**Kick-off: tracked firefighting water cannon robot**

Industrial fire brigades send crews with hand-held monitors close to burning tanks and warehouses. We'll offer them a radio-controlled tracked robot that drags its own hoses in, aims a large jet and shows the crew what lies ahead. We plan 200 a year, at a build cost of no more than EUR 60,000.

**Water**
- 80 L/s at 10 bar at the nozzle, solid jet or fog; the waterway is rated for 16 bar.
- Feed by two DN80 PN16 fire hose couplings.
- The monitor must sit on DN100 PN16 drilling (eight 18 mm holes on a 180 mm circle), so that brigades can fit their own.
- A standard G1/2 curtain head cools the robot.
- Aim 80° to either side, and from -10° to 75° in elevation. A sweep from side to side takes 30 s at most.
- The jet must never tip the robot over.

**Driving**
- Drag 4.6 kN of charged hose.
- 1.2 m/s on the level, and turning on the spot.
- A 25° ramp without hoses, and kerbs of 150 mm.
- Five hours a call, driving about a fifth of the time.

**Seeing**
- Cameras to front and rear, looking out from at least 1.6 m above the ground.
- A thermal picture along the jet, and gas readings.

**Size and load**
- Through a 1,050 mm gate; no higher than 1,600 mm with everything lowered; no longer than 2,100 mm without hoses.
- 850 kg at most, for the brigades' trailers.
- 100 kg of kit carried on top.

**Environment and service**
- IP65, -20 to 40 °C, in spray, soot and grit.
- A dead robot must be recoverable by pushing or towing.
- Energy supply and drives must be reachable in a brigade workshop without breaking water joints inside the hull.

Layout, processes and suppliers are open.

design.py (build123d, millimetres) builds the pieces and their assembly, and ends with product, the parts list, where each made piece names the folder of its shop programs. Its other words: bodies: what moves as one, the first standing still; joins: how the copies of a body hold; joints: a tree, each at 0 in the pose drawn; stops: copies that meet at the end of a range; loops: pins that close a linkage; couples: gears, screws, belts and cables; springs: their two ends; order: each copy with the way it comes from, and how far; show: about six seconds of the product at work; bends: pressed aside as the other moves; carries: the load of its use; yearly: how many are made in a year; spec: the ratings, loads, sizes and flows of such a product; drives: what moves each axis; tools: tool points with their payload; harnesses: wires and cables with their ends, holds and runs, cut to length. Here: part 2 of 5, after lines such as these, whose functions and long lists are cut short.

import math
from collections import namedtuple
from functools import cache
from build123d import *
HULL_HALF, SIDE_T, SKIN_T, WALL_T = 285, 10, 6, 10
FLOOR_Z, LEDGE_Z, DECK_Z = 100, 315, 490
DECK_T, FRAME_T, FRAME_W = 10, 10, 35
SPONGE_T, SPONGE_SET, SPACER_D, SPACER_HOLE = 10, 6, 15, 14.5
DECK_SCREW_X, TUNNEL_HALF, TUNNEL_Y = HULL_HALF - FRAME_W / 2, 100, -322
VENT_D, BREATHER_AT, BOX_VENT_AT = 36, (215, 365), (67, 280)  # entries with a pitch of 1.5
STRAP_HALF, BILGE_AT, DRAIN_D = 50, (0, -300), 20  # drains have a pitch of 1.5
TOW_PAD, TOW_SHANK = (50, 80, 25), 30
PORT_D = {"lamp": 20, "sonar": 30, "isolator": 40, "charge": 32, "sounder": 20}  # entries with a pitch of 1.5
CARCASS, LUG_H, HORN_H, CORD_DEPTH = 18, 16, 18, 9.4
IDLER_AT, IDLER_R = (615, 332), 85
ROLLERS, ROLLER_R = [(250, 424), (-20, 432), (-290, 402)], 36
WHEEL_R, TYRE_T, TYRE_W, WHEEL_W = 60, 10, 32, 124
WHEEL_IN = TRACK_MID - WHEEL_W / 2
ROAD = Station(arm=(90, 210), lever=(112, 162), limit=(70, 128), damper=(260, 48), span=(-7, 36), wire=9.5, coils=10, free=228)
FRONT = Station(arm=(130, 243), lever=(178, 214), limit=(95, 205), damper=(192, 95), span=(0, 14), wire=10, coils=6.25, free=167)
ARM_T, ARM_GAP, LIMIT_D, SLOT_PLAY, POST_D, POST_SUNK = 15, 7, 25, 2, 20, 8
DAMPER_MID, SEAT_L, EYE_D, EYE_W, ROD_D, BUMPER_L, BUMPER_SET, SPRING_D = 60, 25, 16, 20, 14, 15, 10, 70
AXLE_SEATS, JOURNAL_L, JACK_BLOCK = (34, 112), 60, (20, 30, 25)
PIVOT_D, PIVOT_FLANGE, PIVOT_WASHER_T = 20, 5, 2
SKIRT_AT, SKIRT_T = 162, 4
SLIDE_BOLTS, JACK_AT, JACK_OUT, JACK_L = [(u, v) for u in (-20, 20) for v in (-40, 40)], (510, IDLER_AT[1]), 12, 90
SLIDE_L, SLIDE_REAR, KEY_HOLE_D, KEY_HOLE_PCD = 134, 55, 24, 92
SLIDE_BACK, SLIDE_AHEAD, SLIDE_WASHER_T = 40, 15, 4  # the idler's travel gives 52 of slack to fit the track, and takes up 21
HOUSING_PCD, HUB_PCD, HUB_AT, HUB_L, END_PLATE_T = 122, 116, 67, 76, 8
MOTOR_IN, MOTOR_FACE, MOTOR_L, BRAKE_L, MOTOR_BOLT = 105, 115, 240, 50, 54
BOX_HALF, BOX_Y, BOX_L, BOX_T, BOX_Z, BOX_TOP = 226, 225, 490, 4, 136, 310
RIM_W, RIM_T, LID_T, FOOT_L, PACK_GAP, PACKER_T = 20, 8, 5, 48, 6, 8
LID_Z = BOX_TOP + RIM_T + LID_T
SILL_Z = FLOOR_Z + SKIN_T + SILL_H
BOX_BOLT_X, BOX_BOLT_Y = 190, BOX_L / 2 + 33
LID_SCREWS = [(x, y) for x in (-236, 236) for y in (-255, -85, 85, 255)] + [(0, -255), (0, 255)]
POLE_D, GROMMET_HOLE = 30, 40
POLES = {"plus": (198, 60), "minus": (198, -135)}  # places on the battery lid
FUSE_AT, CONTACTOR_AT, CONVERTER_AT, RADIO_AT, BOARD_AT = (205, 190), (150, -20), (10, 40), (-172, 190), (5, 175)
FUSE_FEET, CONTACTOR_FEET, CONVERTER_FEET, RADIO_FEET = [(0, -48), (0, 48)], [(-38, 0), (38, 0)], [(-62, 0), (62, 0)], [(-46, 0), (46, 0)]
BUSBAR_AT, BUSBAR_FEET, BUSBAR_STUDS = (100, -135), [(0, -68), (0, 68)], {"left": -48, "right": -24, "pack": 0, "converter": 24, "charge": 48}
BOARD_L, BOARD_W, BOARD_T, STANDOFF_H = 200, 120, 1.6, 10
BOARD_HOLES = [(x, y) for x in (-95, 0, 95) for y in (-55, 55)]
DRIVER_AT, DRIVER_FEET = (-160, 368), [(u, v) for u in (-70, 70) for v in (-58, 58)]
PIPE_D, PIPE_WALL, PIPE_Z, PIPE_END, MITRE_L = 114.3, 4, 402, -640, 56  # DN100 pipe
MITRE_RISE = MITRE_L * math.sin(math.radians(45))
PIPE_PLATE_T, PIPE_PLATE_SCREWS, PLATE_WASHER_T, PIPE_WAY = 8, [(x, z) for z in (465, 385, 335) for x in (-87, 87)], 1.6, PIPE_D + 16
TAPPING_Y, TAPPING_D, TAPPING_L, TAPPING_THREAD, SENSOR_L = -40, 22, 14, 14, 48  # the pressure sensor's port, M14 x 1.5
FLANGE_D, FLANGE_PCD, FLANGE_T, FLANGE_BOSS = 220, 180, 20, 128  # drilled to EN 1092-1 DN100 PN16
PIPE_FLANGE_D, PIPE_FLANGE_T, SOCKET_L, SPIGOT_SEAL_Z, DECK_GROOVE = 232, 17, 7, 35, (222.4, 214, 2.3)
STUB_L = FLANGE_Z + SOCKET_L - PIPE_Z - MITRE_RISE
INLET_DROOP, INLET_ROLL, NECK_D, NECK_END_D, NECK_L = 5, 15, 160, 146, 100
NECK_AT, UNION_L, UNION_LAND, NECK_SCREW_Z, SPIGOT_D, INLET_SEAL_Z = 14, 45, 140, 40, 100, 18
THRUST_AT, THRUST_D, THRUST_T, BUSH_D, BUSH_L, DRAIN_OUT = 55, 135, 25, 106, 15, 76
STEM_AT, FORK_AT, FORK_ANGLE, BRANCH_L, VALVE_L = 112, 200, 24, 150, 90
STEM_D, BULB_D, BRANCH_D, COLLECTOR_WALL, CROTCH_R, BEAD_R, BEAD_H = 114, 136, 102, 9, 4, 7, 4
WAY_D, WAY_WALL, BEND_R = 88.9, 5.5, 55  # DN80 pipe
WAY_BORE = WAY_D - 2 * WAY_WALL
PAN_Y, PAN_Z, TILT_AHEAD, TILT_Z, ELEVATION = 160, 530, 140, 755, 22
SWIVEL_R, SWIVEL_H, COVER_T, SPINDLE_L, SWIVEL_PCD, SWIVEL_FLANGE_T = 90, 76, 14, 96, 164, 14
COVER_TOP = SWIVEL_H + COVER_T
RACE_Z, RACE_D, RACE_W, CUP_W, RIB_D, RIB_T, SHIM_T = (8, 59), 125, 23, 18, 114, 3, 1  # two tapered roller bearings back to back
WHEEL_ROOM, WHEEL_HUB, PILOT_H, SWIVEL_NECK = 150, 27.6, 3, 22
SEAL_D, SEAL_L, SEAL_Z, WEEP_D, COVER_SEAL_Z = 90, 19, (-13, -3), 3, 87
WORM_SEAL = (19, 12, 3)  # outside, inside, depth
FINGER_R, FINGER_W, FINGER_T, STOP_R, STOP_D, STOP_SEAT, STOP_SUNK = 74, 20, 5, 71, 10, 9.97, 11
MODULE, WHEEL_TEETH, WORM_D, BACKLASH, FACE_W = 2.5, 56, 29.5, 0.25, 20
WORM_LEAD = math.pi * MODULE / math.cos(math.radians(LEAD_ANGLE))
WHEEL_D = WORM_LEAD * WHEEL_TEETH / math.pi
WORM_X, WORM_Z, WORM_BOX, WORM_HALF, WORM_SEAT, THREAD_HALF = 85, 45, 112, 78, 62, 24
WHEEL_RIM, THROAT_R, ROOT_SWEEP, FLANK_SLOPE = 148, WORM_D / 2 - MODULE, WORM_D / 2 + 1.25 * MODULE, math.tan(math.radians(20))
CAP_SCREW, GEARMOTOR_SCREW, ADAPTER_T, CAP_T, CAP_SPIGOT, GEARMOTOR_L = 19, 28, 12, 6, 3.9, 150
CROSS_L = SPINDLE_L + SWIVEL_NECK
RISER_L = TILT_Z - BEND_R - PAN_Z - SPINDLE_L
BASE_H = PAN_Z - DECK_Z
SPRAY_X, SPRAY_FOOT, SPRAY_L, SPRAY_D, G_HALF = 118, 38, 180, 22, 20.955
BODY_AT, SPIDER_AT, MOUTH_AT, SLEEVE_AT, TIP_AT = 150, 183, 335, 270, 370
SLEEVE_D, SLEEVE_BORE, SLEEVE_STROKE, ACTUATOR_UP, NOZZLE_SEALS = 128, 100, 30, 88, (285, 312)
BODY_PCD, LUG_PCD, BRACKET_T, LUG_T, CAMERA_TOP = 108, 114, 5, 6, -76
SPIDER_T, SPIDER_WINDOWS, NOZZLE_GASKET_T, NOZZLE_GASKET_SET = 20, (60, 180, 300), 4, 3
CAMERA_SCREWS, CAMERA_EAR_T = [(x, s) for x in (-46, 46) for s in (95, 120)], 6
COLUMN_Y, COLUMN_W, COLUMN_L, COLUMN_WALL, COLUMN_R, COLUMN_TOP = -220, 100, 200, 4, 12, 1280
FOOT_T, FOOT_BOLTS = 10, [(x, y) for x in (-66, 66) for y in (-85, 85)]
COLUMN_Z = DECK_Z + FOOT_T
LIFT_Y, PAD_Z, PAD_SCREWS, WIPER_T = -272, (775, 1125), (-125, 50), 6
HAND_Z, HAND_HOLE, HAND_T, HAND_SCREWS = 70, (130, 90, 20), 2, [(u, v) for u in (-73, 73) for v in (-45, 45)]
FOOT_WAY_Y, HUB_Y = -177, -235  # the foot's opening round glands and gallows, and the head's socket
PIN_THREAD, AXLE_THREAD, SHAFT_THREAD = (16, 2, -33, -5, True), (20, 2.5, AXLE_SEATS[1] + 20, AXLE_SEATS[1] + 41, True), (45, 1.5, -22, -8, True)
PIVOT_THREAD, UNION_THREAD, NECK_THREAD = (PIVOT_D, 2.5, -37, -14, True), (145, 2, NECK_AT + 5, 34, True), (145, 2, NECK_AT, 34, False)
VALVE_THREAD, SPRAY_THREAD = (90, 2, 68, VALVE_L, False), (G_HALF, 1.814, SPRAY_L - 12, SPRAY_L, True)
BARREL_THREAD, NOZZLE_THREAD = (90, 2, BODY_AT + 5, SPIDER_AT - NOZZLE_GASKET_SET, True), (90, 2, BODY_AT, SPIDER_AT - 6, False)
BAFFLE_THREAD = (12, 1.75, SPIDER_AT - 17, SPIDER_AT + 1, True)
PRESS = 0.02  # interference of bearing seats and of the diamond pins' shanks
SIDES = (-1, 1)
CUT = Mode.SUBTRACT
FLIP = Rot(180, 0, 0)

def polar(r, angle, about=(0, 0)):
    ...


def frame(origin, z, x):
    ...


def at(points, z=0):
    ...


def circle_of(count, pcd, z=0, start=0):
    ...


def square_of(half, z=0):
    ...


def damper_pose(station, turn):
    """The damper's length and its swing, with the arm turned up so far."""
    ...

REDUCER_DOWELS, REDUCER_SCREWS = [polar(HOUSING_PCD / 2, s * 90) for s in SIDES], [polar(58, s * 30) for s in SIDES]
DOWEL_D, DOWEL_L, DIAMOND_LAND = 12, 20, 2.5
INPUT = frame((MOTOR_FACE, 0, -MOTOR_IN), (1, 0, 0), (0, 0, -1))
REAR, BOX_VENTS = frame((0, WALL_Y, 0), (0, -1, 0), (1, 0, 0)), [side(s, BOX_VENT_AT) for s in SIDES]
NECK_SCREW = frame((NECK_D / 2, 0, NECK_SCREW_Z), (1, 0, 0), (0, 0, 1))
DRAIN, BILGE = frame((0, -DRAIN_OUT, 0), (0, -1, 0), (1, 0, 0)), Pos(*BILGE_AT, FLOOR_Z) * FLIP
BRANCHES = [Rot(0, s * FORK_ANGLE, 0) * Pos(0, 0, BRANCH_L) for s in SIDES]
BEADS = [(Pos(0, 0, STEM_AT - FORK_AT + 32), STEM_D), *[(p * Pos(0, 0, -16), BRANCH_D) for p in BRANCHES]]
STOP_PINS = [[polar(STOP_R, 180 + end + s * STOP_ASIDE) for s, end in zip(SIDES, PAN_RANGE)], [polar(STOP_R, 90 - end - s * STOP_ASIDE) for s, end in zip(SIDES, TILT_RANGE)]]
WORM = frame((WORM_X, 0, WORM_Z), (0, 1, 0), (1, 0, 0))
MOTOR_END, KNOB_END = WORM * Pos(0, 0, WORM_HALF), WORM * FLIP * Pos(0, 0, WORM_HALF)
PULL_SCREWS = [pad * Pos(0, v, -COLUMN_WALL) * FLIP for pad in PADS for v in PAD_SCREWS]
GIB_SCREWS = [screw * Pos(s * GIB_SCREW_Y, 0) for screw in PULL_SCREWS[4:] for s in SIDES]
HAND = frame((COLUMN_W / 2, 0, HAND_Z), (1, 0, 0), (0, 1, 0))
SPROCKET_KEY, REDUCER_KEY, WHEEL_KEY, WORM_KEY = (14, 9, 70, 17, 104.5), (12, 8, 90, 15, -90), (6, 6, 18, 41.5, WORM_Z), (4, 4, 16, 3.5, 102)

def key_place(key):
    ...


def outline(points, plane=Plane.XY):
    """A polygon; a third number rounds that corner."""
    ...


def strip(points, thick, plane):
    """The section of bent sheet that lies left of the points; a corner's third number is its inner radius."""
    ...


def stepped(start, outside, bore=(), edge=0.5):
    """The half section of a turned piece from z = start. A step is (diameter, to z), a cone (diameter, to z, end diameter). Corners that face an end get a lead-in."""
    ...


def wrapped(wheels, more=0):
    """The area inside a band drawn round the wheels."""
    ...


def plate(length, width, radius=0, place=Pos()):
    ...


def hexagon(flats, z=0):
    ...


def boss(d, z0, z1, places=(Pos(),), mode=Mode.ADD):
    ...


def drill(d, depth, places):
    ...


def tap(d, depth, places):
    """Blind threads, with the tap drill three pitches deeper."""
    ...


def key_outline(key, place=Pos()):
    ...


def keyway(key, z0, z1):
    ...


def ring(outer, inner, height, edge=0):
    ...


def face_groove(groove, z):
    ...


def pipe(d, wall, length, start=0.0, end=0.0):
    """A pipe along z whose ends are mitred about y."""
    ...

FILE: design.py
def damper_post(spigot, shoulder):
    """A welded post whose journal carries a damper's eye behind an E-clip."""
    groove = shoulder + EYE_W + 0.4
    with BuildPart() as part:
        revolve(stepped(-spigot, [(POST_D, 0), (31, shoulder), (EYE_D - 0.05, groove), (12, groove + 1.35), (EYE_D - 0.05, groove + 4.5)]), Axis.Z)
    return part.part


def make_arm_post():
    return damper_post(ARM_T - 2, DAMPER_MID - EYE_W / 2 - 0.2 - ARM_GAP - ARM_T)


def make_hull_post():
    return damper_post(POST_SUNK, DAMPER_MID - EYE_W / 2 - 0.2)


def stay_pin(thread, steps, tommy):
    """A pin from the hull to the side plate, with a cross hole to hold it by."""
    with BuildPart() as part:
        revolve(stepped(thread[2], [(thread[0], thread[3]), *steps]), Axis.Z)
        tap(10, 20, at([(0, 0)], SKIRT_AT))
        boss(6, -20, 20, [Pos(0, 0, tommy) * Rot(0, 90, 0)], CUT)
    return part.part


def make_pivot_pin():
    """A fitted shank takes the shear and a wide flange the moment; a circlip keeps the arm on."""
    groove = JOURNAL_L + PIVOT_WASHER_T
    return stay_pin(PIVOT_THREAD, [(16.5, 1 - SIDE_T), (PIVOT_D - 0.03, 0), (39, PIVOT_FLANGE), (24.88, groove), (23.9, groove + 1.3), (24.88, groove + 4), (19.8, SKIRT_AT)], SKIRT_AT - 40)


def make_roller_pin():
    return stay_pin(PIN_THREAD, [(13, 0), (29, WHEEL_IN - 0.5), (19.8, SKIRT_AT)], 16)


def make_top_roller():
    length = SKIRT_AT - WHEEL_IN - 0.5
    with BuildPart() as part:
        revolve(stepped(0, [(2 * ROLLER_R, TYRE_W), (32, WHEEL_W - TYRE_W), (2 * ROLLER_R, WHEEL_W), (32, length)], [(20, length)], 1), Axis.Z)
    return part.part


def twin_wheel(radius, tyre, axle):
    """Two rims astride the guide horns, with a seat for a 6205 bearing from each end."""
    inner, outer = (axle + seat - WHEEL_IN for seat in AXLE_SEATS)
    with BuildPart() as part:
        revolve(stepped(0, [(2 * (radius - tyre), TYRE_W), (2 * (radius - HORN_H - 4), WHEEL_W - TYRE_W), (2 * (radius - tyre), WHEEL_W)],
                        [(52 - PRESS, inner + 15), (45, outer), (52 - PRESS, WHEEL_W)], 1), Axis.Z)
    return part.part


def make_road_wheel():
    return twin_wheel(WHEEL_R, TYRE_T, ARM_GAP)


def make_idler():
    """A hexagon key reaches the slide's screws through its four holes, with the track on."""
    wheel = twin_wheel(IDLER_R, 0, 0)
    with BuildPart() as part:
        add(wheel)
        drill(KEY_HOLE_D, WHEEL_W, circle_of(4, KEY_HOLE_PCD, WHEEL_W, 45))
    return part.part


def make_tyre():
    with BuildPart() as part:
        revolve(outline([(WHEEL_R - TYRE_T + 0.05, 0), (WHEEL_R, 0, 3), (WHEEL_R, TYRE_W, 3), (WHEEL_R - TYRE_T + 0.05, TYRE_W)], Plane.XZ), Axis.Z)
    return part.part


def make_wheel_spacer():
    return ring(31, 25.4, AXLE_SEATS[1] - AXLE_SEATS[0] - 15, 0.3)


def make_tension_slide():
    with BuildPart() as part:
        with BuildSketch():
            with Locations((SLIDE_L / 2 - SLIDE_REAR, 0)):
                RectangleRounded(SLIDE_L, 116, 5)
            u, v = SLIDE_BOLTS[-1]
            with Locations(*[((SLIDE_BACK - SLIDE_AHEAD) / 2, s * v) for s in SIDES]):
                SlotCenterToCenter(SLIDE_BACK + SLIDE_AHEAD + 2 * u, 11, mode=CUT)
            Circle(25.3 / 2, mode=CUT)
        extrude(amount=ARM_T)
    return part.part


def make_jack_block():
    """Its screw tensions the track to about 600 N before the slide is clamped."""
    with BuildPart() as part:
        extrude(plate(*JACK_BLOCK[:2]), JACK_BLOCK[2])
        drill(12, 20, [frame((-10, 0, JACK_OUT), (-1, 0, 0), (0, 1, 0))])
    return part.part


def fitted_length(station):
    return station.damper[0] - 2 * SEAT_L


def coil(station):  # the space that the fitted spring fills
    return ring(SPRING_D, SPRING_D - 2 * station.wire, fitted_length(station))


def make_spring():
    return coil(ROAD)


def make_front_spring():
    return coil(FRONT)


def damper_end(steps, bore=()):
    """An eye, and a spring seat with its spigot."""
    across = [Rot(0, 90, 0)]
    with BuildPart() as part:
        revolve(stepped(11, [(18, SEAT_L - 5), (SPRING_D + 1, SEAT_L), (46, SEAT_L + 5), *steps], bore, 0), Axis.Z)
        boss(2 * EYE_D, -EYE_W / 2, EYE_W / 2, across)
        boss(EYE_D, -EYE_W / 2, EYE_W / 2, across, CUT)
    return part.part


def shortest(station):
    return round(damper_pose(station, station.span[1])[0])


def damper_body(station):
    mouth = shortest(station) - SEAT_L - 5 - BUMPER_SET
    return damper_end([(38, mouth)], [(0, 40), (ROD_D + 0.1, mouth)])


def damper_rod(station):
    return damper_end([(ROD_D, shortest(station) - 45)])


# ---------------------------------------------------------------- track drive units

def make_reducer_case():
    with BuildPart() as part:
        extrude(outline([(-85, -85, 60), (MOTOR_FACE, -85, 10), (MOTOR_FACE, 85, 10), (-85, 85, 60)], Plane.XY.offset(-170)), 130)
        boss(148, -40, -SIDE_T)
        boss(60.1, -170, -SIDE_T, mode=CUT)
        boss(90, -25, -SIDE_T, mode=CUT)
        boss(140, -150, -60, mode=CUT)
        drill(34.1, 50, [INPUT])
        boss(52.1, -30.1, -14.9, [INPUT], CUT)
        drill(110.1, 4, [INPUT])
        drill(12, 22, circle_of(6, HOUSING_PCD, -SIDE_T))
        drill(DOWEL_D + 0.1, 12, at(REDUCER_DOWELS, -SIDE_T))
        drill(8, 18, at(REDUCER_SCREWS, -SIDE_T))
        drill(8, 18, [INPUT * p for p in square_of(MOTOR_BOLT)])
    return part.part


def make_reducer_output():
    with BuildPart() as part:
        revolve(stepped(-170, [(60, -87.5), (134, -60.1), (60, -26)], [(40, -26)]), Axis.Z)
        keyway(REDUCER_KEY, -170, -26)
    return part.part


def make_reducer_input():
    with BuildPart() as part:
        revolve(stepped(-75, [(34, -30), (52, -15), (34, -5)], [(0, -42), (22, -5)], 0), Axis.Z)
        extrude(plate(14, 6, place=Pos(7, 0, -42)), 37, mode=CUT)
    return part.part


def make_drive_stator():
    with BuildPart() as part:
        revolve(stepped(-3.5, [(110, 0), (124, 30), *[(d, z + k) for z in range(40, MOTOR_L - 20, 20) for d, k in ((130, 0), (122, 10))], (130, MOTOR_L)], edge=0), Axis.Z)
        extrude(plate(130, 130, 10), 12)
        extrude(plate(36, 60, 6, Pos(70, 0, 18)), 50)
        boss(25.1, -4, MOTOR_L, mode=CUT)
        boss(71, 25, MOTOR_L - 25, mode=CUT)
        drill(9, 12, square_of(MOTOR_BOLT, 12))
        drill(6, 14, circle_of(4, 100, MOTOR_L, 45))
    return part.part


def make_drive_rotor():
    with BuildPart() as part:
        revolve(stepped(-40, [(22, -4), (25, 25.1), (70, MOTOR_L - 25.1), (25, MOTOR_L + BRAKE_L - 2), (10, MOTOR_L + BRAKE_L + 20)]), Axis.Z)
        extrude(plate(13.5, 6, place=Pos(6.75, 0, -38)), 30)
    return part.part


def make_drive_brake():
    with BuildPart() as part:
        revolve(stepped(0, [(120, 10), (112, 18), (120, BRAKE_L)], [(25.2, BRAKE_L)], 1), Axis.Z)
        drill(6.6, BRAKE_L, circle_of(4, 100, BRAKE_L, 45))
        drill(4, 10, circle_of(2, 68, BRAKE_L, 90))
    return part.part


def make_drive_encoder():
    with BuildPart() as part:
        revolve(stepped(0, [(78, 3), (56, 30)], [(10.2, 22), (0, 30)]), Axis.Z)
        drill(4.5, 3, circle_of(2, 68, 3, 90))
    return part.part


def make_shaft_nut():
    with BuildPart() as part:
        revolve(stepped(0, [(54, 2, 65), (65, 12.3)], [(45, 12.3)], 0), Axis.Z)
        with PolarLocations(32.5, 4):
            Box(5, 6, 30, mode=CUT)
    return part.part


# ---------------------------------------------------------------- battery box and electric units

def make_battery_trough():
    with BuildPart() as part:
        extrude(strip([(-BOX_HALF, BOX_TOP), (-BOX_HALF, BOX_Z, 5), (BOX_HALF, BOX_Z, 5), (BOX_HALF, BOX_TOP)], BOX_T, Plane.XZ), BOX_L / 2 - BOX_T, both=True)
        drill(GROMMET_HOLE, BOX_T, [Pos(0, -BOX_Y) * vent * Pos(0, 0, BOX_HALF - HULL_HALF) for vent in BOX_VENTS])
    return part.part


def make_battery_end():
    inside = BOX_L / 2 - BOX_T
    with BuildPart() as part:
        extrude(strip([(inside, BOX_TOP), (inside, SILL_Z, 5), (BOX_L / 2 + FOOT_L, SILL_Z)], BOX_T, Plane.YZ), BOX_HALF, both=True)
        drill(11, BOX_T, at([(s * BOX_BOLT_X, BOX_BOLT_Y) for s in SIDES], SILL_Z + BOX_T))
    return part.part


def make_battery_rim():
    with BuildPart() as part:
        extrude(plate(2 * (BOX_HALF + RIM_W), BOX_L + 2 * RIM_W, 10), RIM_T)
        extrude(plate(2 * (BOX_HALF - BOX_T), BOX_L - 2 * BOX_T, 4), RIM_T, mode=CUT)
        drill(6, RIM_T, at(LID_SCREWS, RIM_T))
    return part.part


UNIT_FEET = [(x + u, y + v) for (x, y), feet in ((FUSE_AT, FUSE_FEET), (CONTACTOR_AT, CONTACTOR_FEET), (CONVERTER_AT, CONVERTER_FEET), (RADIO_AT, RADIO_FEET), (BUSBAR_AT, BUSBAR_FEET))
             for u, v in feet]


def make_battery_lid():
    with BuildPart() as part:
        extrude(plate(2 * (BOX_HALF + RIM_W), BOX_L + 2 * RIM_W, 10), LID_T)
        drill(6.6, LID_T, at(LID_SCREWS, LID_T))
        drill(GROMMET_HOLE, LID_T, at(POLES.values(), LID_T))
        drill(5, LID_T, at(UNIT_FEET, LID_T))
        drill(3, LID_T, [Pos(*BOARD_AT) * p for p in at(BOARD_HOLES, LID_T)])
    return part.part


PACK_H, PACK_PAD = LID_Z - LID_T - BOX_Z - BOX_T - 7, 10


def studs(d, places):
    """Terminal studs with their nuts, which clamp the cable lugs."""
    boss(d, 0, 1.5 * d, places)
    for place in places:
        extrude(place * hexagon(1.6 * d, 1.2), 0.8 * d)


def make_battery_pack():
    """A lifting bar is sunk in its top at each end."""
    with BuildPart() as part:
        extrude(plate(2 * (BOX_HALF - BOX_T - PACK_GAP), BOX_L - 2 * (BOX_T + PACK_GAP), 8), PACK_H)
        chamfer(part.edges().group_by(Axis.Z)[0], 5)
        for well in at([(0, s * 185) for s in SIDES], PACK_H):
            extrude(plate(120, 70, 10, well), -40, mode=CUT)
            boss(14, -62, 62, [well * Pos(0, 0, -8) * Rot(0, 90, 0)])
        boss(POLE_D, 0, 36, at(POLES.values(), PACK_H))
        studs(8, at(POLES.values(), PACK_H + 36))
    return part.part


PACKERS = [frame((x, BOX_Y + y, (BOX_Z + BOX_TOP) / 2), (-x, -y, 0), (-y, x, 0)) for s in SIDES for x, y in ((s * (BOX_HALF - BOX_T), 0), (0, s * (BOX_L / 2 - BOX_T)))]


def make_battery_packer():
    """Glued to each wall of the box, it takes up the tolerance of box and pack."""
    with BuildPart() as part:
        extrude(plate(260, 140, 10), PACKER_T)
    return part.part


def make_battery_pad():
    with BuildPart() as part:
        extrude(plate(280, 200, 10), PACK_PAD)
    return part.part


def footed(length, width, height, feet, terminals=(), sockets=()):
    """A unit's case on a base with two screw holes, with M8 studs on top and sockets."""
    with BuildPart() as part:
        extrude(plate(length, width, 6), height)
        extrude(plate(max(length, 2 * feet[1][0] + 14), max(width, 2 * feet[1][1] + 14), 6), 5)
        drill(5.5, 5, at(feet, 5))
        if terminals:
            boss(16, 0, 4, at(terminals, height))
            studs(8, at(terminals, height + 4))
        for d, place in sockets:
            boss(d, 0, 4, [place])
    return part.part


def make_fuse_holder():
    return footed(36, 80, 20, FUSE_FEET, [(0, -25), (0, 25)])


def make_busbar():
    return footed(26, 120, 20, BUSBAR_FEET, [(0, y) for y in BUSBAR_STUDS.values()])


def make_contactor():
    return footed(60, 70, 56, CONTACTOR_FEET, [(0, -22), (0, 22)])


def make_control_board():
    with BuildPart() as part:
        extrude(plate(BOARD_L, BOARD_W), BOARD_T)
        drill(3.2, BOARD_T, at(BOARD_HOLES, BOARD_T))
    return part.part


def make_converter():
    return footed(110, 70, 34, CONVERTER_FEET)


RADIO_PORTS = {"head": (-20, 20, 16), "thermal": (20, 20, 16), "left": (-20, 46, 9), "right": (20, 46, 9)}


def make_radio():
    return footed(78, 110, 58, RADIO_FEET, sockets=[(d, frame((x, -55, z), (0, -1, 0), (1, 0, 0))) for x, z, d in RADIO_PORTS.values()])


DRIVER_H, PHASE_STUDS, SUPPLY_STUDS, DRIVER_PORTS = 50, [(-75, v) for v in (-24, 0, 24)], [(75, v) for v in (-20, 20)], {"brake": -32, "encoder": 0, "bus": 32}


def make_motor_driver():
    with BuildPart() as part:
        extrude(plate(180, 132, 8), 8)
        extrude(plate(180, 100, 8), DRIVER_H)
        drill(6.6, 8, at(DRIVER_FEET, 8))
        boss(14, 0, 8, at(PHASE_STUDS + SUPPLY_STUDS, DRIVER_H))
        studs(6, at(PHASE_STUDS + SUPPLY_STUDS, DRIVER_H + 8))
        boss(16, 0, 4, at([(u, 0) for u in DRIVER_PORTS.values()], DRIVER_H))
    return part.part


def fitting(thread, inside, steps):
    """A sealed unit that screws into a wall from outside."""
    with BuildPart() as part:
        revolve(stepped(-inside, [(thread, 0), *steps], edge=1), Axis.Z)
    return part.part


def make_bilge_plug():  # DIN 908
    plug = fitting(DRAIN_D, 14, [(25, 4)])
    with BuildPart() as part:
        add(plug)
        extrude(hexagon(10, 4), -7.5, mode=CUT)
    return part.part


def make_breather():
    """Its membrane evens out the hull's pressure when the spray chills it; its valve lifts if gas gathers."""
    return fitting(VENT_D, 14, [(50, 6), (42, 10), (54, 22)])


def make_battery_vent():
    """Its nose reaches through the hull's side into the battery box, so that a failing cell blows off outside."""
    nose_l = HULL_HALF - BOX_HALF + BOX_T + 2
    with BuildPart() as part:
        revolve(stepped(-nose_l, [(POLE_D, -14), (VENT_D, 0), (50, 6), (42, 10), (52, 20)], [(26, 6), (0, 20)], 1), Axis.Z)
    return part.part


def make_grommet():
    with BuildPart() as part:
        revolve(stepped(-LID_T / 2 - 2, [(GROMMET_HOLE - 1, -LID_T / 2, GROMMET_HOLE + 3), (GROMMET_HOLE + 1, LID_T / 2), (GROMMET_HOLE + 7, LID_T / 2 + 2)], [(POLE_D - 1, LID_T / 2 + 2)]), Axis.Z)
    return part.part


def make_pressure_sensor():
    body = fitting(TAPPING_THREAD, 12, [(20, SENSOR_L - 8), (12, SENSOR_L)])
    with BuildPart() as part:
        add(body)
        extrude(hexagon(22), 8)
    return part.part


def make_headlamp():
    return fitting(PORT_D["lamp"], 16, [(50, 14, 76), (76, 32), (82, 42), (68, 46, 40)])


def make_sonar():
    return fitting(PORT_D["sonar"], 40, [(40, 6), (30, 14)])


def make_sounder():
    return fitting(PORT_D["sounder"], 16, [(44, 14), (44, 30, 58), (58, 34)])


def make_charging_socket():
    return fitting(PORT_D["charge"], 30, [(52, 6), (42, 16), (48, 34)])


def make_isolator():
    with BuildPart() as part:
        revolve(stepped(-40, [(PORT_D["isolator"], 0), (56, 14), (30, 22)], edge=1), Axis.Z)
        extrude(plate(14, 60, 5, Pos(0, 0, 22)), 16)
        extrude(plate(12, 22, place=Pos(0, 0, -40)), -26)
        studs(8, [Pos(6 * s, 0, -56) * Rot(0, 90 * s, 0) for s in SIDES])
    return part.part


def make_stop_body():
    return fitting(20, 18, [(44, 78)])


def make_stop_button():
    with BuildPart() as part:
        revolve(outline([(0, 78), (23, 78), (23, 110, 18), (0, 110)], Plane.XZ), Axis.Z)
    return part.part


def antenna(height, coil):
    """A whip on a sprung foot, with a sleeve at its tip."""
    loading = [(5, coil), (12, coil + 45)] if coil else []
    return fitting(20, 30, [(52, 24), (52, 36, 30), (30, 60), (38, 84), (12, 100, 5), *loading, (5, height - 45), (9, height)])


def make_control_antenna():
    return antenna(600, 220)


def make_video_antenna():
    return antenna(545, 0)


def make_tow_eye():  # DIN 580 M20
    with BuildPart() as part:
        revolve(stepped(-TOW_SHANK, [(20, 0), (40, 8), (40, 14, 24)]), Axis.Z)
        with Locations(Pos(0, 0, 35) * Rot(90, 0, 0)):
            Torus(28, 8)
    return part.part


# ---------------------------------------------------------------- main pipe and inlet

MAIN_L = PAN_Y - MITRE_RISE - PIPE_END
PIPE_CUTS = {"main": (MAIN_L, -INLET_DROOP, -22.5), "mitre": (MITRE_L, 22.5, -22.5), "stub": (STUB_L, 22.5, 0)}


def make_main_pipe():
    whole = pipe(PIPE_D, PIPE_WALL, *PIPE_CUTS["main"])
    with BuildPart() as part:
        add(whole)
        drill(TAPPING_D, 2 * PIPE_WALL, [frame((0, -PIPE_D / 2, TAPPING_Y - PIPE_END), (0, -1, 0), (1, 0, 0))])
    return part.part


def make_sensor_boss(tapped=True):
    with BuildPart() as part:
        revolve(stepped(-PIPE_WALL, [(TAPPING_D - 0.2, 0), (27, TAPPING_L)]), Axis.Z)
        if tapped:
            drill(TAPPING_THREAD, TAPPING_L + PIPE_WALL, at([(0, 0)], TAPPING_L))
    return part.part


def make_pipe_mitre():
    return pipe(PIPE_D, PIPE_WALL, *PIPE_CUTS["mitre"])


def make_pipe_stub():
    return pipe(PIPE_D, PIPE_WALL, *PIPE_CUTS["stub"])


def seal_lands(*middles):
    """The steps of a spigot in the 90 bore, up to and with a groove for an 85 x 3 O-ring at each height."""
    return [step for z in middles for step in ((SEAL_D - 0.2, z - 2), (SEAL_D - 4.8, z + 2))]


def pipe_flange_blank():
    shoulder, top = PIPE_FLANGE_T + DECK_T - 2, SPIGOT_SEAL_Z + 7
    with BuildPart() as part:
        revolve(stepped(0, [(PIPE_FLANGE_D, PIPE_FLANGE_T), (FLANGE_BOSS, shoulder), *seal_lands(SPIGOT_SEAL_Z), (SEAL_D - 0.2, top)],
                        [(PIPE_D + 6.5, 3, PIPE_D + 0.5), (PIPE_D + 0.5, SOCKET_L), (106, shoulder - 4, 77), (77, top)]), Axis.Z)
    return part.part


def make_pipe_flange():
    """Its spigot seals in the monitor's bore, whatever the deck's thickness; a ring outside the bolts seals the deck."""
    blank = pipe_flange_blank()
    with BuildPart() as part:
        add(blank)
        face_groove(DECK_GROOVE, PIPE_FLANGE_T - DECK_GROOVE[2])
        drill(16, PIPE_FLANGE_T, circle_of(8, FLANGE_PCD, PIPE_FLANGE_T, 22.5))
    return part.part


def tunnel_end(thick, opening, hole):
    with BuildPart() as part:
        extrude(outline([(-TUNNEL_HALF, LEDGE_Z + 7, 5), (TUNNEL_HALF, LEDGE_Z + 7, 5), (TUNNEL_HALF, DECK_Z, 5), (-TUNNEL_HALF, DECK_Z, 5)]), thick)
        drill(opening, thick, at([(0, PIPE_Z)], thick))
        drill(hole, thick, at(PIPE_PLATE_SCREWS, thick))
    return part.part


def make_pipe_plate():
    return tunnel_end(PIPE_PLATE_T, PIPE_D + 0.3, 11)


def make_tunnel_gasket():
    """It is slit below to go round the pipe, and glued shut and on to the pipe plate; it also presses on the deck gasket's two ends."""
    whole = tunnel_end(SPONGE_T, PIPE_WAY, SPACER_HOLE)
    with BuildPart() as part:
        add(whole)
        extrude(plate(0.3, 80, place=Pos(0, LEDGE_Z)), SPONGE_T, mode=CUT)
    return part.part


def make_inlet_union():
    """Welded to the main pipe: the spigot's seal runs in it, and the neck screws on to it."""
    d, _, start, end, _ = UNION_THREAD
    with BuildPart() as part:
        revolve(stepped(0, [(140, 8, NECK_D), (NECK_D, NECK_AT), (d - 3, start), (d, end), (UNION_LAND, UNION_L)], [(SPIGOT_D + 0.4, UNION_L - BUSH_L), (BUSH_D, UNION_L)], 1), Axis.Z)
    return part.part


def make_inlet_neck():
    d, _, _, end, _ = NECK_THREAD
    floor = THRUST_AT + THRUST_T
    with BuildPart() as part:
        revolve(stepped(NECK_AT, [(NECK_D, 56), (NECK_D, 84, NECK_END_D), (NECK_END_D, NECK_L)],
                        [(d, end), (d + 2, UNION_L + 1), (THRUST_D + 0.3, floor), (BUSH_D, floor + BUSH_L), (SPIGOT_D + 1, NECK_L)]), Axis.Z)
        drill(6, 8, [NECK_SCREW])
    return part.part


def make_inlet_bush():
    """Two of them guide the spigot, and keep its aluminium off the stainless steel."""
    return ring(BUSH_D + 0.08, SPIGOT_D + 0.2, BUSH_L, 0.5)


def make_inlet_spigot():
    """One groove holds its O-ring, the other the circlip that bears on the thrust bearing."""
    d = SPIGOT_D - 0.05
    with BuildPart() as part:
        revolve(stepped(8, [(d, INLET_SEAL_Z - 2.4), (93.8, INLET_SEAL_Z + 2.4), (d, THRUST_AT - 3.15), (96.5, THRUST_AT), (d, NECK_L + 0.5), (STEM_D - 2, STEM_AT)],
                        [(88, 14, 82), (82, NECK_L - 12), (82, STEM_AT, 94)], 1), Axis.Z)
    return part.part


def collector_form(less=0, more=0):
    """The stem, bulb and both branches, with a bead at each mouth; so much thinner a side, and longer at each end."""
    with BuildPart() as part:
        Sphere(BULB_D / 2 - less, rotation=(90, 0, 0))
        boss(STEM_D - 2 * less, STEM_AT - FORK_AT - more, -20)
        boss(BRANCH_D - 2 * less, 25 - BRANCH_L, more, [p * Rot(0, 0, 90 - 90 * s) for s, p in zip(SIDES, BRANCHES)])
        if not less:
            fillet([e for e in part.edges().filter_by(GeomType.ELLIPSE) if abs(e.center().X) < 0.5], CROTCH_R)
            for place, d in BEADS:
                with Locations(place):
                    Torus(d / 2 + BEAD_H - BEAD_R, BEAD_R)
            with Locations(DRAIN):
                Cone(20, 17, 20, align=(Align.CENTER, Align.CENTER, Align.MAX))  # the drain's boss
            fillet(part.edges().filter_by(lambda e: abs(e.bounding_box().center().Y + BULB_D / 2 - 2.6) < 1 and e.bounding_box().size.Y < 1), 3)
    return part.part


def make_collector():
    outside, inside = collector_form(), collector_form(COLLECTOR_WALL, 1)
    with BuildPart() as part:
        add(outside)
        add(inside, mode=CUT)
        drill(DRAIN_D, 22, [DRAIN])
    return part.part


def make_drain_valve():
    """Pressure shuts it; once the hoses are off it opens, and empties monitor, pipe and collector."""
    return fitting(DRAIN_D, 14, [(30, 10), (24, 26), (12, 32)])


def make_valve_housing():
    with BuildPart() as part:
        revolve(stepped(0, [(BRANCH_D, 22), (116, 36), (108, 46), (116, 60), (108, 70), (116, VALVE_L)], [(78, 12), (86, 62), (91, VALVE_THREAD[2]), (90, VALVE_L)]), Axis.Z)
    return part.part


def make_check_valve():
    """A twin-flap cartridge that shuts the branch without a hose."""
    with BuildPart() as part:
        revolve(stepped(0, [(85.8, 52)], [(74, 52)]), Axis.Z)
        extrude(plate(6, 78, place=Pos(0, 0, 6)), 40)
    return part.part


def make_hose_coupling():  # DN80 fire hose coupling
    with BuildPart() as part:
        revolve(stepped(-26, [(90, 0), (104, 12), (114, 48)], [(76, 22), (95, 48)], 1), Axis.Z)
        boss(14, 16, 46, circle_of(6, 112))
    return part.part


def make_hose_end():
    with BuildPart() as part:
        revolve(stepped(-26, [(95, 0), (124, 8, 140), (140, 34), (140, 46, 112), (112, 60), (104, 245, 96)], [(76, 245)], 1), Axis.Z)
    return part.part


# ---------------------------------------------------------------- monitor

STAR_D, STAR_ARM, FLANGE_STOCK = 136, 26, 0.25


def swivel_pad(z):
    """The star that carries a housing, with a weep hole between the spindle's two seals."""
    with BuildSketch(Plane.XY.offset(z)) as waste:
        Circle(SWIVEL_R + 5)
        Circle(STAR_D / 2, mode=CUT)
        for s in SIDES:
            SlotOverall(2 * SWIVEL_R, STAR_ARM, s * 45, mode=CUT)
        fillet([v for v in waste.vertices() if abs(math.hypot(v.X, v.Y) - STAR_D / 2) < 0.01 and abs(v.Y) > 1], 10)
    return waste.sketch, frame((0, STAR_D / 2, z + sum(SEAL_Z) / 2), (0, 1, 0), (1, 0, 0))


def monitor_flange_blank():
    with BuildPart() as part:
        revolve(stepped(0, [(FLANGE_D, FLANGE_T), (2 * SWIVEL_R + 4, BASE_H), (RACE_D - 0.1, BASE_H + PILOT_H)], [(SEAL_D, BASE_H + PILOT_H)], 1), Axis.Z)
    return part.part


def make_monitor_flange():
    blank, (waste, weep) = monitor_flange_blank(), swivel_pad(BASE_H)
    with BuildPart() as part:
        add(blank)
        extrude(waste, FLANGE_T - BASE_H, mode=CUT)
        drill(WEEP_D, 25, [weep])
        for d, depth in ((8, 14), (6.8, BASE_H)):
            drill(d, depth, circle_of(4, SWIVEL_PCD, BASE_H, 45))
        drill(18, FLANGE_T, circle_of(8, FLANGE_PCD, FLANGE_T, 22.5))
    return part.part


def make_riser_pipe():
    return pipe(WAY_D, WAY_WALL, RISER_L)


def make_cross_pipe():
    with BuildPart() as part:
        revolve(stepped(0, [(WAY_D, CROSS_L)], [(WAY_BORE, CROSS_L)], 0), Axis.Z)
        drill(SPRAY_D, 12, [frame((WAY_D / 2, 0, SPRAY_X - BEND_R), (1, 0, 0), (0, 0, 1))])
    return part.part


def swivel_flange_blank(stock=0.0):
    """Face, pilot and seal bore keep so much stock until the flange is welded on."""
    with BuildPart() as part:
        revolve(stepped(-SWIVEL_NECK, [(90, 2 - SWIVEL_NECK, 106), (106, -SWIVEL_FLANGE_T), (2 * SWIVEL_R + 4, stock), (RACE_D - 0.1 + 2 * stock, PILOT_H)],
                        [(78, -SEAL_L), (SEAL_D - 2 * stock, PILOT_H - 1), (SEAL_D - 2 * stock, PILOT_H, SEAL_D + 2)]), Axis.Z)
    return part.part


def make_swivel_flange():
    blank, (waste, weep) = swivel_flange_blank(), swivel_pad(0)
    with BuildPart() as part:
        add(blank)
        extrude(waste, -SWIVEL_FLANGE_T, mode=CUT)
        drill(WEEP_D, 25, [Rot(0, 0, -90) * weep])
        drill(9, SWIVEL_FLANGE_T, circle_of(4, SWIVEL_PCD, 0, 45))
    return part.part


def waterway(outer, inner, back):
    """A quarter turn from +x to +y, or on round to -x."""
    with BuildPart() as part:
        with BuildLine() as path:
            CenterArc((0, BEND_R), BEND_R, -90, 90)
            if back:
                Line((BEND_R, BEND_R), (BEND_R, TILT_AHEAD - BEND_R))
                CenterArc((0, TILT_AHEAD - BEND_R), BEND_R, 0, 90)
        with BuildSketch(Plane.YZ):
            Circle(outer / 2)
            if inner:
                Circle(inner / 2, mode=CUT)
        sweep(path=path.wire())
    return part.part


def make_elbow():
    return waterway(WAY_D + 1, WAY_BORE, False)


def make_return_bend():
    return waterway(WAY_D + 1, WAY_BORE, True)


def make_swivel_housing():
    floor = RACE_Z[0] + RACE_W
    with BuildPart() as part:
        with BuildSketch() as plan:
            Circle(SWIVEL_R)
            Rectangle(WORM_BOX, 2 * WORM_HALF, align=(Align.MIN, Align.CENTER))
            fillet(plan.vertices().group_by(Axis.X)[0], 20)
            fillet(plan.vertices().group_by(Axis.X)[-1], 2)
        extrude(amount=SWIVEL_H)
        revolve(stepped(0, [(RACE_D + 1, 0.5, RACE_D - PRESS), (RACE_D - PRESS, floor), (RIB_D, floor + RIB_T), (WHEEL_ROOM, SWIVEL_H - 0.5), (WHEEL_ROOM, SWIVEL_H, WHEEL_ROOM + 1)], edge=0),
                Axis.Z, mode=CUT)
        boss(37, -WORM_HALF, WORM_HALF, [WORM], CUT)
        with Locations(MOTOR_END, KNOB_END):
            CounterSinkHole((40 - PRESS) / 2, 20.5, WORM_HALF - WORM_SEAT, 90)
        tap(5, 10, [end * p for end in (MOTOR_END, KNOB_END) for p in square_of(CAP_SCREW)])
        drill(9, SWIVEL_H, circle_of(4, SWIVEL_PCD, SWIVEL_H, 45))
    return part.part

def swivel_cover(hole, pins):
    """It carries the outer bearing's cup and the two stop pins."""
    with BuildPart() as part:
        revolve(stepped(RACE_Z[1] - RIB_T, [(140, WORM_Z + 21), (WHEEL_ROOM - 0.1, SWIVEL_H), (2 * SWIVEL_R, COVER_TOP)], [(RIB_D, RACE_Z[1]), (RACE_D - PRESS, COVER_TOP)]), Axis.Z)
        drill(hole, COVER_T, circle_of(4, SWIVEL_PCD, COVER_TOP, 45))
        drill(STOP_SEAT, STOP_SUNK, at(pins, COVER_TOP))
    return part.part


def make_pan_cover():
    return swivel_cover(9, STOP_PINS[0])


def make_tilt_cover():
    return swivel_cover(8, STOP_PINS[1])


def make_stop_finger():
    """Welded on the spindle's collar, it meets a pin at each end of the range."""
    with BuildPart() as part:
        with BuildSketch():
            Rectangle(FINGER_R, FINGER_W, align=(Align.MIN, Align.CENTER))
            Circle(FINGER_R, mode=Mode.INTERSECT)
            Circle(45.2, mode=CUT)
        extrude(amount=FINGER_T)
    return part.part


def spindle_blank(stock=0.0):
    """Its collar is finished at once. With stock, its seats and seal lands wait until its own welds are made."""
    clip_z, seat, collar = RACE_Z[0] - SHIM_T, RACE_Z[1] + RACE_W, RACE_D - 0.4
    nose_steps = [(90 + 2 * stock, seat - stock)] if stock else [*seal_lands(*SEAL_Z), (SEAL_D - 0.2, clip_z - 3.15), (86.5, clip_z), (90 + PRESS, seat)]
    with BuildPart() as part:
        revolve(stepped(1 - SEAL_L, [*nose_steps, (100, seat + 2), (collar, COVER_SEAL_Z - 1.35), (RACE_D - 3.2, COVER_SEAL_Z + 1.35), (collar, SPINDLE_L - FINGER_T), (90, SPINDLE_L)],
                        [(77, SPINDLE_L)]), Axis.Z)
    return part.part


def make_spindle():
    blank = spindle_blank()
    with BuildPart() as part:
        add(blank)
        extrude(key_outline(WHEEL_KEY, key_place(WHEEL_KEY)), WHEEL_KEY[1], mode=CUT)
    return part.part


def worm_wheel_blank():
    with BuildPart() as part:
        revolve(stepped(-WHEEL_HUB / 2, [(97, -FACE_W / 2), (WHEEL_RIM, FACE_W / 2), (97, WHEEL_HUB / 2)], [(90.12, WHEEL_HUB / 2)]), Axis.Z)
    return part.part


def wheel_root(z):
    return WORM_X - math.sqrt(ROOT_SWEEP ** 2 - z ** 2)


def wheel_flank(radius, z, s):
    """The point of a wheel's flank at this radius and height, as the worm's thread generates it."""
    reach, rise = WORM_X - radius, WORM_LEAD / math.tau
    for _ in range(30):
        on_worm = math.hypot(reach, z)
        along = s * (WORM_LEAD / 4 + BACKLASH / 2 - (on_worm - WORM_D / 2) * FLANK_SLOPE) + rise * math.atan2(z, reach)
        contact = (reach - WORM_X + WHEEL_D / 2) / (s * FLANK_SLOPE * reach / on_worm + rise * z / on_worm ** 2)
        reach += 0.6 * (math.hypot(WORM_X - reach, contact) - radius)
    return polar(radius, math.degrees(math.atan2(contact, WORM_X - reach) - 2 * (contact - along) / WHEEL_D))


def make_worm_wheel():
    """Its throat wraps 84 degrees of the worm, so that the flanks bear along lines."""
    with BuildPart() as gap:
        for z in ((FACE_W / 2 + 0.5) * k / 3 for k in range(-3, 4)):
            root, top = wheel_root(z), WHEEL_RIM / 2 + 0.2
            flanks = [[wheel_flank(root + (top - root) * k / 3, z, s) for k in range(4)] for s in SIDES]
            with BuildSketch(Plane.XY.offset(z)):
                with BuildLine():
                    for flank in flanks:
                        Spline(*flank)
                    Line(flanks[0][0], flanks[1][0])
                    Line(flanks[0][-1], flanks[1][-1])
                make_face()
        loft()
    blank = worm_wheel_blank()
    with BuildPart() as part:
        add(blank)
        Torus(WORM_X, THROAT_R, mode=CUT)
        with PolarLocations(0, WHEEL_TEETH):
            add(gap.part, mode=CUT)
        keyway(WHEEL_KEY, -WHEEL_HUB / 2, WHEEL_HUB / 2)
    return part.part


WORM_ROOT, WORM_TIP = WORM_D - 2.5 * MODULE, WORM_D + 2 * MODULE
WORM_GAP = WORM_LEAD / 2 - 2.5 * MODULE * FLANK_SLOPE
WORM_JOURNALS = [(11.97, -108, -WORM_SEAT - 13), (17.01, -WORM_SEAT - 13, -WORM_SEAT), (17.01, WORM_SEAT, WORM_SEAT + 13), (11.97, WORM_SEAT + 13, 113)]
KNOB_AT = CAP_T + 7


def worm_blank(stock=0.0):
    """Its journals keep so much stock a side until the thread is hardened."""
    journals = [(d + 2 * stock, to) for d, _, to in WORM_JOURNALS]
    with BuildPart() as part:
        revolve(stepped(WORM_JOURNALS[0][1], [*journals[:2], (22, -THREAD_HALF), (WORM_TIP, THREAD_HALF), (22, WORM_SEAT), *journals[2:]]), Axis.Z)
    return part.part


def make_worm():
    """Single start, right hand; it locks itself."""
    rise = 2.25 * MODULE + 0.3
    wide = WORM_GAP / 2 + rise * FLANK_SLOPE
    groove = outline([(WORM_ROOT / 2, -WORM_GAP / 2), (WORM_ROOT / 2 + rise, -wide), (WORM_ROOT / 2 + rise, wide), (WORM_ROOT / 2, WORM_GAP / 2)], Plane.XZ)
    with BuildPart() as turn:
        with BuildLine():
            helix = Helix(WORM_LEAD, WORM_LEAD, WORM_D / 2)
        sweep(groove, helix, is_frenet=True)
    blank = worm_blank()
    with BuildPart() as part:
        add(blank)
        for k in range(-4, 4):
            with Locations((0, 0, k * WORM_LEAD)):
                add(turn.part, mode=CUT)
        extrude(key_outline(WORM_KEY, key_place(WORM_KEY)), WORM_KEY[1], mode=CUT)
    return part.part


def make_motor_adapter():
    with BuildPart() as part:
        extrude(plate(70, 70, 7), ADAPTER_T)
        boss(39.9, -CAP_SPIGOT, 0)
        boss(30, -CAP_SPIGOT, 0, mode=CUT)
        boss(WORM_SEAL[0] - 0.1, 0, WORM_SEAL[2], mode=CUT)
        drill(12.5, ADAPTER_T, at([(0, 0)], ADAPTER_T))
        drill(30, 3, at([(0, 0)], ADAPTER_T))
        drill(5.5, ADAPTER_T, square_of(CAP_SCREW, ADAPTER_T))
        drill(10, ADAPTER_T - CAP_T, square_of(CAP_SCREW, ADAPTER_T))
        drill(5, ADAPTER_T, square_of(GEARMOTOR_SCREW, ADAPTER_T))
    return part.part


def make_worm_cap():
    with BuildPart() as part:
        extrude(plate(50, 50, 6), CAP_T)
        boss(39.9, -CAP_SPIGOT, 0)
        boss(30, -CAP_SPIGOT, 0, mode=CUT)
        boss(WORM_SEAL[0] - 0.1, 0, WORM_SEAL[2], mode=CUT)
        drill(12.5, CAP_T, at([(0, 0)], CAP_T))
        drill(5.5, CAP_T, square_of(CAP_SCREW, CAP_T))
    return part.part


KNOB_SCREW, KNOB_D, KNOB_HUB, KNOB_L = frame((14, 0, 7), (1, 0, 0), (0, 0, 1)), 56, 13, 30


def knob_blank():
    with BuildPart() as part:
        revolve(stepped(0, [(28, KNOB_HUB), (KNOB_D + 3, KNOB_L)], [(12, KNOB_L)], 1), Axis.Z)
    return part.part


def make_override_knob():
    """Six lobes for a gloved hand."""
    blank = knob_blank()
    with BuildPart() as part:
        add(blank)
        with BuildSketch() as star:
            Circle(KNOB_D / 2)
            with PolarLocations(KNOB_D / 2 + 3, 6):
                Circle(9, mode=CUT)
            fillet(star.vertices(), 4)
        extrude(amount=KNOB_L, mode=Mode.INTERSECT)
        drill(5, 10, [KNOB_SCREW])
    return part.part


def make_gearmotor():
    with BuildPart() as part:
        revolve(stepped(-2, [(29.9, 0), (58, 50), (64, GEARMOTOR_L - 30), (68, GEARMOTOR_L)], [(22.1, 30), (0, GEARMOTOR_L)], 1), Axis.Z)
        extrude(plate(70, 70, 7), 8)
        boss(22.1, -2, 30, mode=CUT)
        boss(36.1, 14.9, 30, mode=CUT)
        drill(5.5, 8, square_of(GEARMOTOR_SCREW, 8))
    return part.part


def make_gearmotor_output():
    with BuildPart() as part:
        revolve(stepped(0, [(22, 15), (36, 29.9)], [(12, 26), (0, 29.9)]), Axis.Z)
        keyway(WORM_KEY, 0, 26)
    return part.part


def make_spray_stalk():  # G1/2 at its top
    with BuildPart() as part:
        revolve(stepped(0, [(SPRAY_D - 0.2, 6.5), (25, SPRAY_L - 16), (18, SPRAY_THREAD[2]), (G_HALF, SPRAY_L)]), Axis.Z)
        boss(12, 0, SPRAY_L, mode=CUT)
    return part.part


def make_spray_head():
    with BuildPart() as part:
        revolve(stepped(0, [(27, 36), (46, 42, 24)], [(G_HALF, 17), (12, 35), (0, 42)], 0), Axis.Z)
        boss(7, -20, 20, [Pos(0, 0, 30) * Rot(90, 0, 0), Pos(0, 0, 30) * Rot(0, 90, 0)], CUT)
    return part.part


# ---------------------------------------------------------------- nozzle

def make_barrel():  # M90 x 2 at its mouth
    with BuildPart() as part:
        revolve(stepped(BEND_R, [(90, BODY_AT), (87, BARREL_THREAD[2]), (90, BARREL_THREAD[3])], [(77, BARREL_THREAD[3])]), Axis.Z)
    return part.part


def make_nozzle_body():
    """It is screwed up to the bracket, turned back to the nearest of six holes, and locked there."""
    d = SLEEVE_BORE - 0.2
    seals = [step for s in NOZZLE_SEALS for step in ((d, s - 2), (94.7, s + 2))]  # 12 % squeeze, with silicone grease
    with BuildPart() as part:
        revolve(stepped(BODY_AT, [(124, BODY_AT + 18), (106, 222), *seals, (d, MOUTH_AT)],
                        [(90, NOZZLE_THREAD[3]), (92, SPIDER_AT), (84, SPIDER_AT + SPIDER_T), (77, MOUTH_AT - 4.5), (77, MOUTH_AT, 93)]), Axis.Z)
        tap(5, 10, [p * FLIP for p in circle_of(6, BODY_PCD, BODY_AT, 30)])
    return part.part


def make_nozzle_gasket():
    return ring(91.6, 78, NOZZLE_GASKET_T)


def spider_blank():
    return ring(83.8, BAFFLE_THREAD[0] + 0.1, SPIDER_T, 0.5)


def make_spider():
    """Three vanes carry the baffle's pull and straighten the flow."""
    blank = spider_blank()
    with BuildPart() as part:
        add(blank)
        with BuildSketch() as windows:
            Circle(77 / 2)
            Circle(12, mode=CUT)
            with PolarLocations(25, len(SPIDER_WINDOWS)):
                Rectangle(32, 6, mode=CUT)
            fillet(windows.vertices(), 6.5)
        extrude(amount=SPIDER_T, mode=CUT)
    return part.part


def make_baffle():
    """Its 120 degree cone leaves 1,780 mm2 to the mouth: 80 L/s at 10 bar."""
    shoulder = SPIDER_AT + SPIDER_T
    with BuildPart() as part:
        revolve(stepped(BAFFLE_THREAD[2], [(12, BAFFLE_THREAD[3]), (9.4, SPIDER_AT + 5), (12, shoulder), (20, MOUTH_AT - 12), (20, MOUTH_AT + 3.6, 74), (74, MOUTH_AT + 9)]), Axis.Z)
    return part.part


FOG_TEETH, FOG_SLOT, FOG_DEPTH = 18, 10, 6


def make_nozzle_sleeve():
    with BuildPart() as part:
        revolve(stepped(SLEEVE_AT, [(SLEEVE_D, SLEEVE_AT + 22), (116, TIP_AT - 45), (SLEEVE_D, TIP_AT)], [(SLEEVE_BORE, TIP_AT - 4.5), (SLEEVE_BORE, TIP_AT, 109)], 1), Axis.Z)
        tap(5, 12, [p * FLIP for p in circle_of(4, LUG_PCD, SLEEVE_AT, 45)])
        with Locations((0, 0, TIP_AT)), PolarLocations(SLEEVE_D / 2 - 8, FOG_TEETH):
            Box(24, FOG_SLOT, 2 * FOG_DEPTH, mode=CUT)  # fog teeth
    return part.part


def make_sleeve_yoke():
    with BuildPart() as part:
        extrude(wrapped([(0, 0, SLEEVE_D / 2), (0, ACTUATOR_UP, 14)]), LUG_T)
        drill(SLEEVE_BORE + 1, LUG_T, at([(0, 0)], LUG_T))
        drill(5.5, LUG_T, circle_of(4, LUG_PCD, LUG_T, 45) + at([(0, ACTUATOR_UP)], LUG_T))
    return part.part


ACTUATOR_SCREWS = [(s * 12, ACTUATOR_UP) for s in SIDES]
BRACKET_SCREWS = [polar(BODY_PCD / 2, angle) for angle in (90, 270)] + ACTUATOR_SCREWS


def make_nozzle_bracket():
    with BuildPart() as part:
        extrude(strip([(ACTUATOR_UP + 18, BODY_AT), (CAMERA_TOP, BODY_AT, 5), (CAMERA_TOP, 84)], BRACKET_T, Plane.YZ), 52, both=True)
        for s in SIDES:
            extrude(outline([(s * 52, 48), (s * 52, ACTUATOR_UP + 18), (s * 20, ACTUATOR_UP + 18)], Plane.XY.offset(BODY_AT)), BRACKET_T, both=True, mode=CUT)
        drill(90.3, BRACKET_T, at([(0, 0)], BODY_AT))
        drill(5.5, BRACKET_T, at(BRACKET_SCREWS, BODY_AT))
        drill(5, BRACKET_T, [frame((x, CAMERA_TOP + BRACKET_T, s), (0, 1, 0), (1, 0, 0)) for x, s in CAMERA_SCREWS])
    return part.part


def make_sleeve_actuator():
    with BuildPart() as part:
        extrude(plate(40, 62, 16, Pos(0, 11)), 34)
        boss(28, 34, 80)
        boss(30, 34, 62, at([(0, 26)]))
        boss(12.1, 16, 80, mode=CUT)
        boss(5, 0, 11, at([(x, 0) for x, _ in ACTUATOR_SCREWS]), CUT)
    return part.part


SLEEVE_ROD_END = SLEEVE_AT - LUG_T - BODY_AT


def make_sleeve_rod():
    with BuildPart() as part:
        revolve(stepped(16 + SLEEVE_STROKE, [(12, SLEEVE_ROD_END)], [(0, SLEEVE_ROD_END - 13), (5, SLEEVE_ROD_END)], 0), Axis.Z)
    return part.part


def make_thermal_camera():
    middle = Pos(0, CAMERA_TOP - 44)
    with BuildPart() as part:
        extrude(plate(80, 88, 10, middle * Pos(0, 0, 72)), 128)
        extrude(plate(104, CAMERA_EAR_T, place=Pos(0, CAMERA_TOP - CAMERA_EAR_T / 2, 87)), 41)
        boss(74, 200, 214, [middle])
        boss(56, 208, 214, [middle], CUT)
        drill(5.5, CAMERA_EAR_T, [frame((x, CAMERA_TOP, s), (0, 1, 0), (1, 0, 0)) for x, s in CAMERA_SCREWS])
    return part.part


# ---------------------------------------------------------------- mast

LIFT_SCREWS = [(s * 32, LIFT_Y - COLUMN_Y) for s in SIDES]


def make_mast_foot():
    with BuildPart() as part:
        extrude(plate(160, COLUMN_L + 20, 12), FOOT_T)
        drill(11, FOOT_T, at(FOOT_BOLTS, FOOT_T))
        extrude(plate(76, 90, 15, Pos(0, FOOT_WAY_Y - COLUMN_Y)), FOOT_T, mode=CUT)
        extrude(plate(12, 40, place=Pos(0, COLUMN_L / 2)), FOOT_T, mode=CUT)  # drains the column on to the deck
        with Locations(*[p * FLIP for p in at(LIFT_SCREWS)]):
            CounterSinkHole(3.3, 6.9, FOOT_T, 90)
    return part.part


def make_mast_column():
    with BuildPart() as part:
        with BuildSketch():
            RectangleRounded(COLUMN_W, COLUMN_L, COLUMN_R)
            RectangleRounded(COLUMN_W - 2 * COLUMN_WALL, COLUMN_L - 2 * COLUMN_WALL, COLUMN_R - COLUMN_WALL, mode=CUT)
        extrude(amount=COLUMN_TOP - COLUMN_Z)
        drill(6.6, COLUMN_WALL, PULL_SCREWS)
        drill(6, COLUMN_WALL, GIB_SCREWS)
        extrude(plate(*HAND_HOLE, HAND), -COLUMN_WALL, mode=CUT)  # to the glands, the cable's loop and the lower pads
        drill(4, COLUMN_WALL, [HAND * p for p in at(HAND_SCREWS)])
    return part.part


def make_hand_cover():
    with BuildPart() as part:
        extrude(plate(HAND_HOLE[0] + 32, HAND_HOLE[1] + 24, 8), HAND_T)
        drill(4.5, HAND_T, at(HAND_SCREWS, HAND_T))
    return part.part
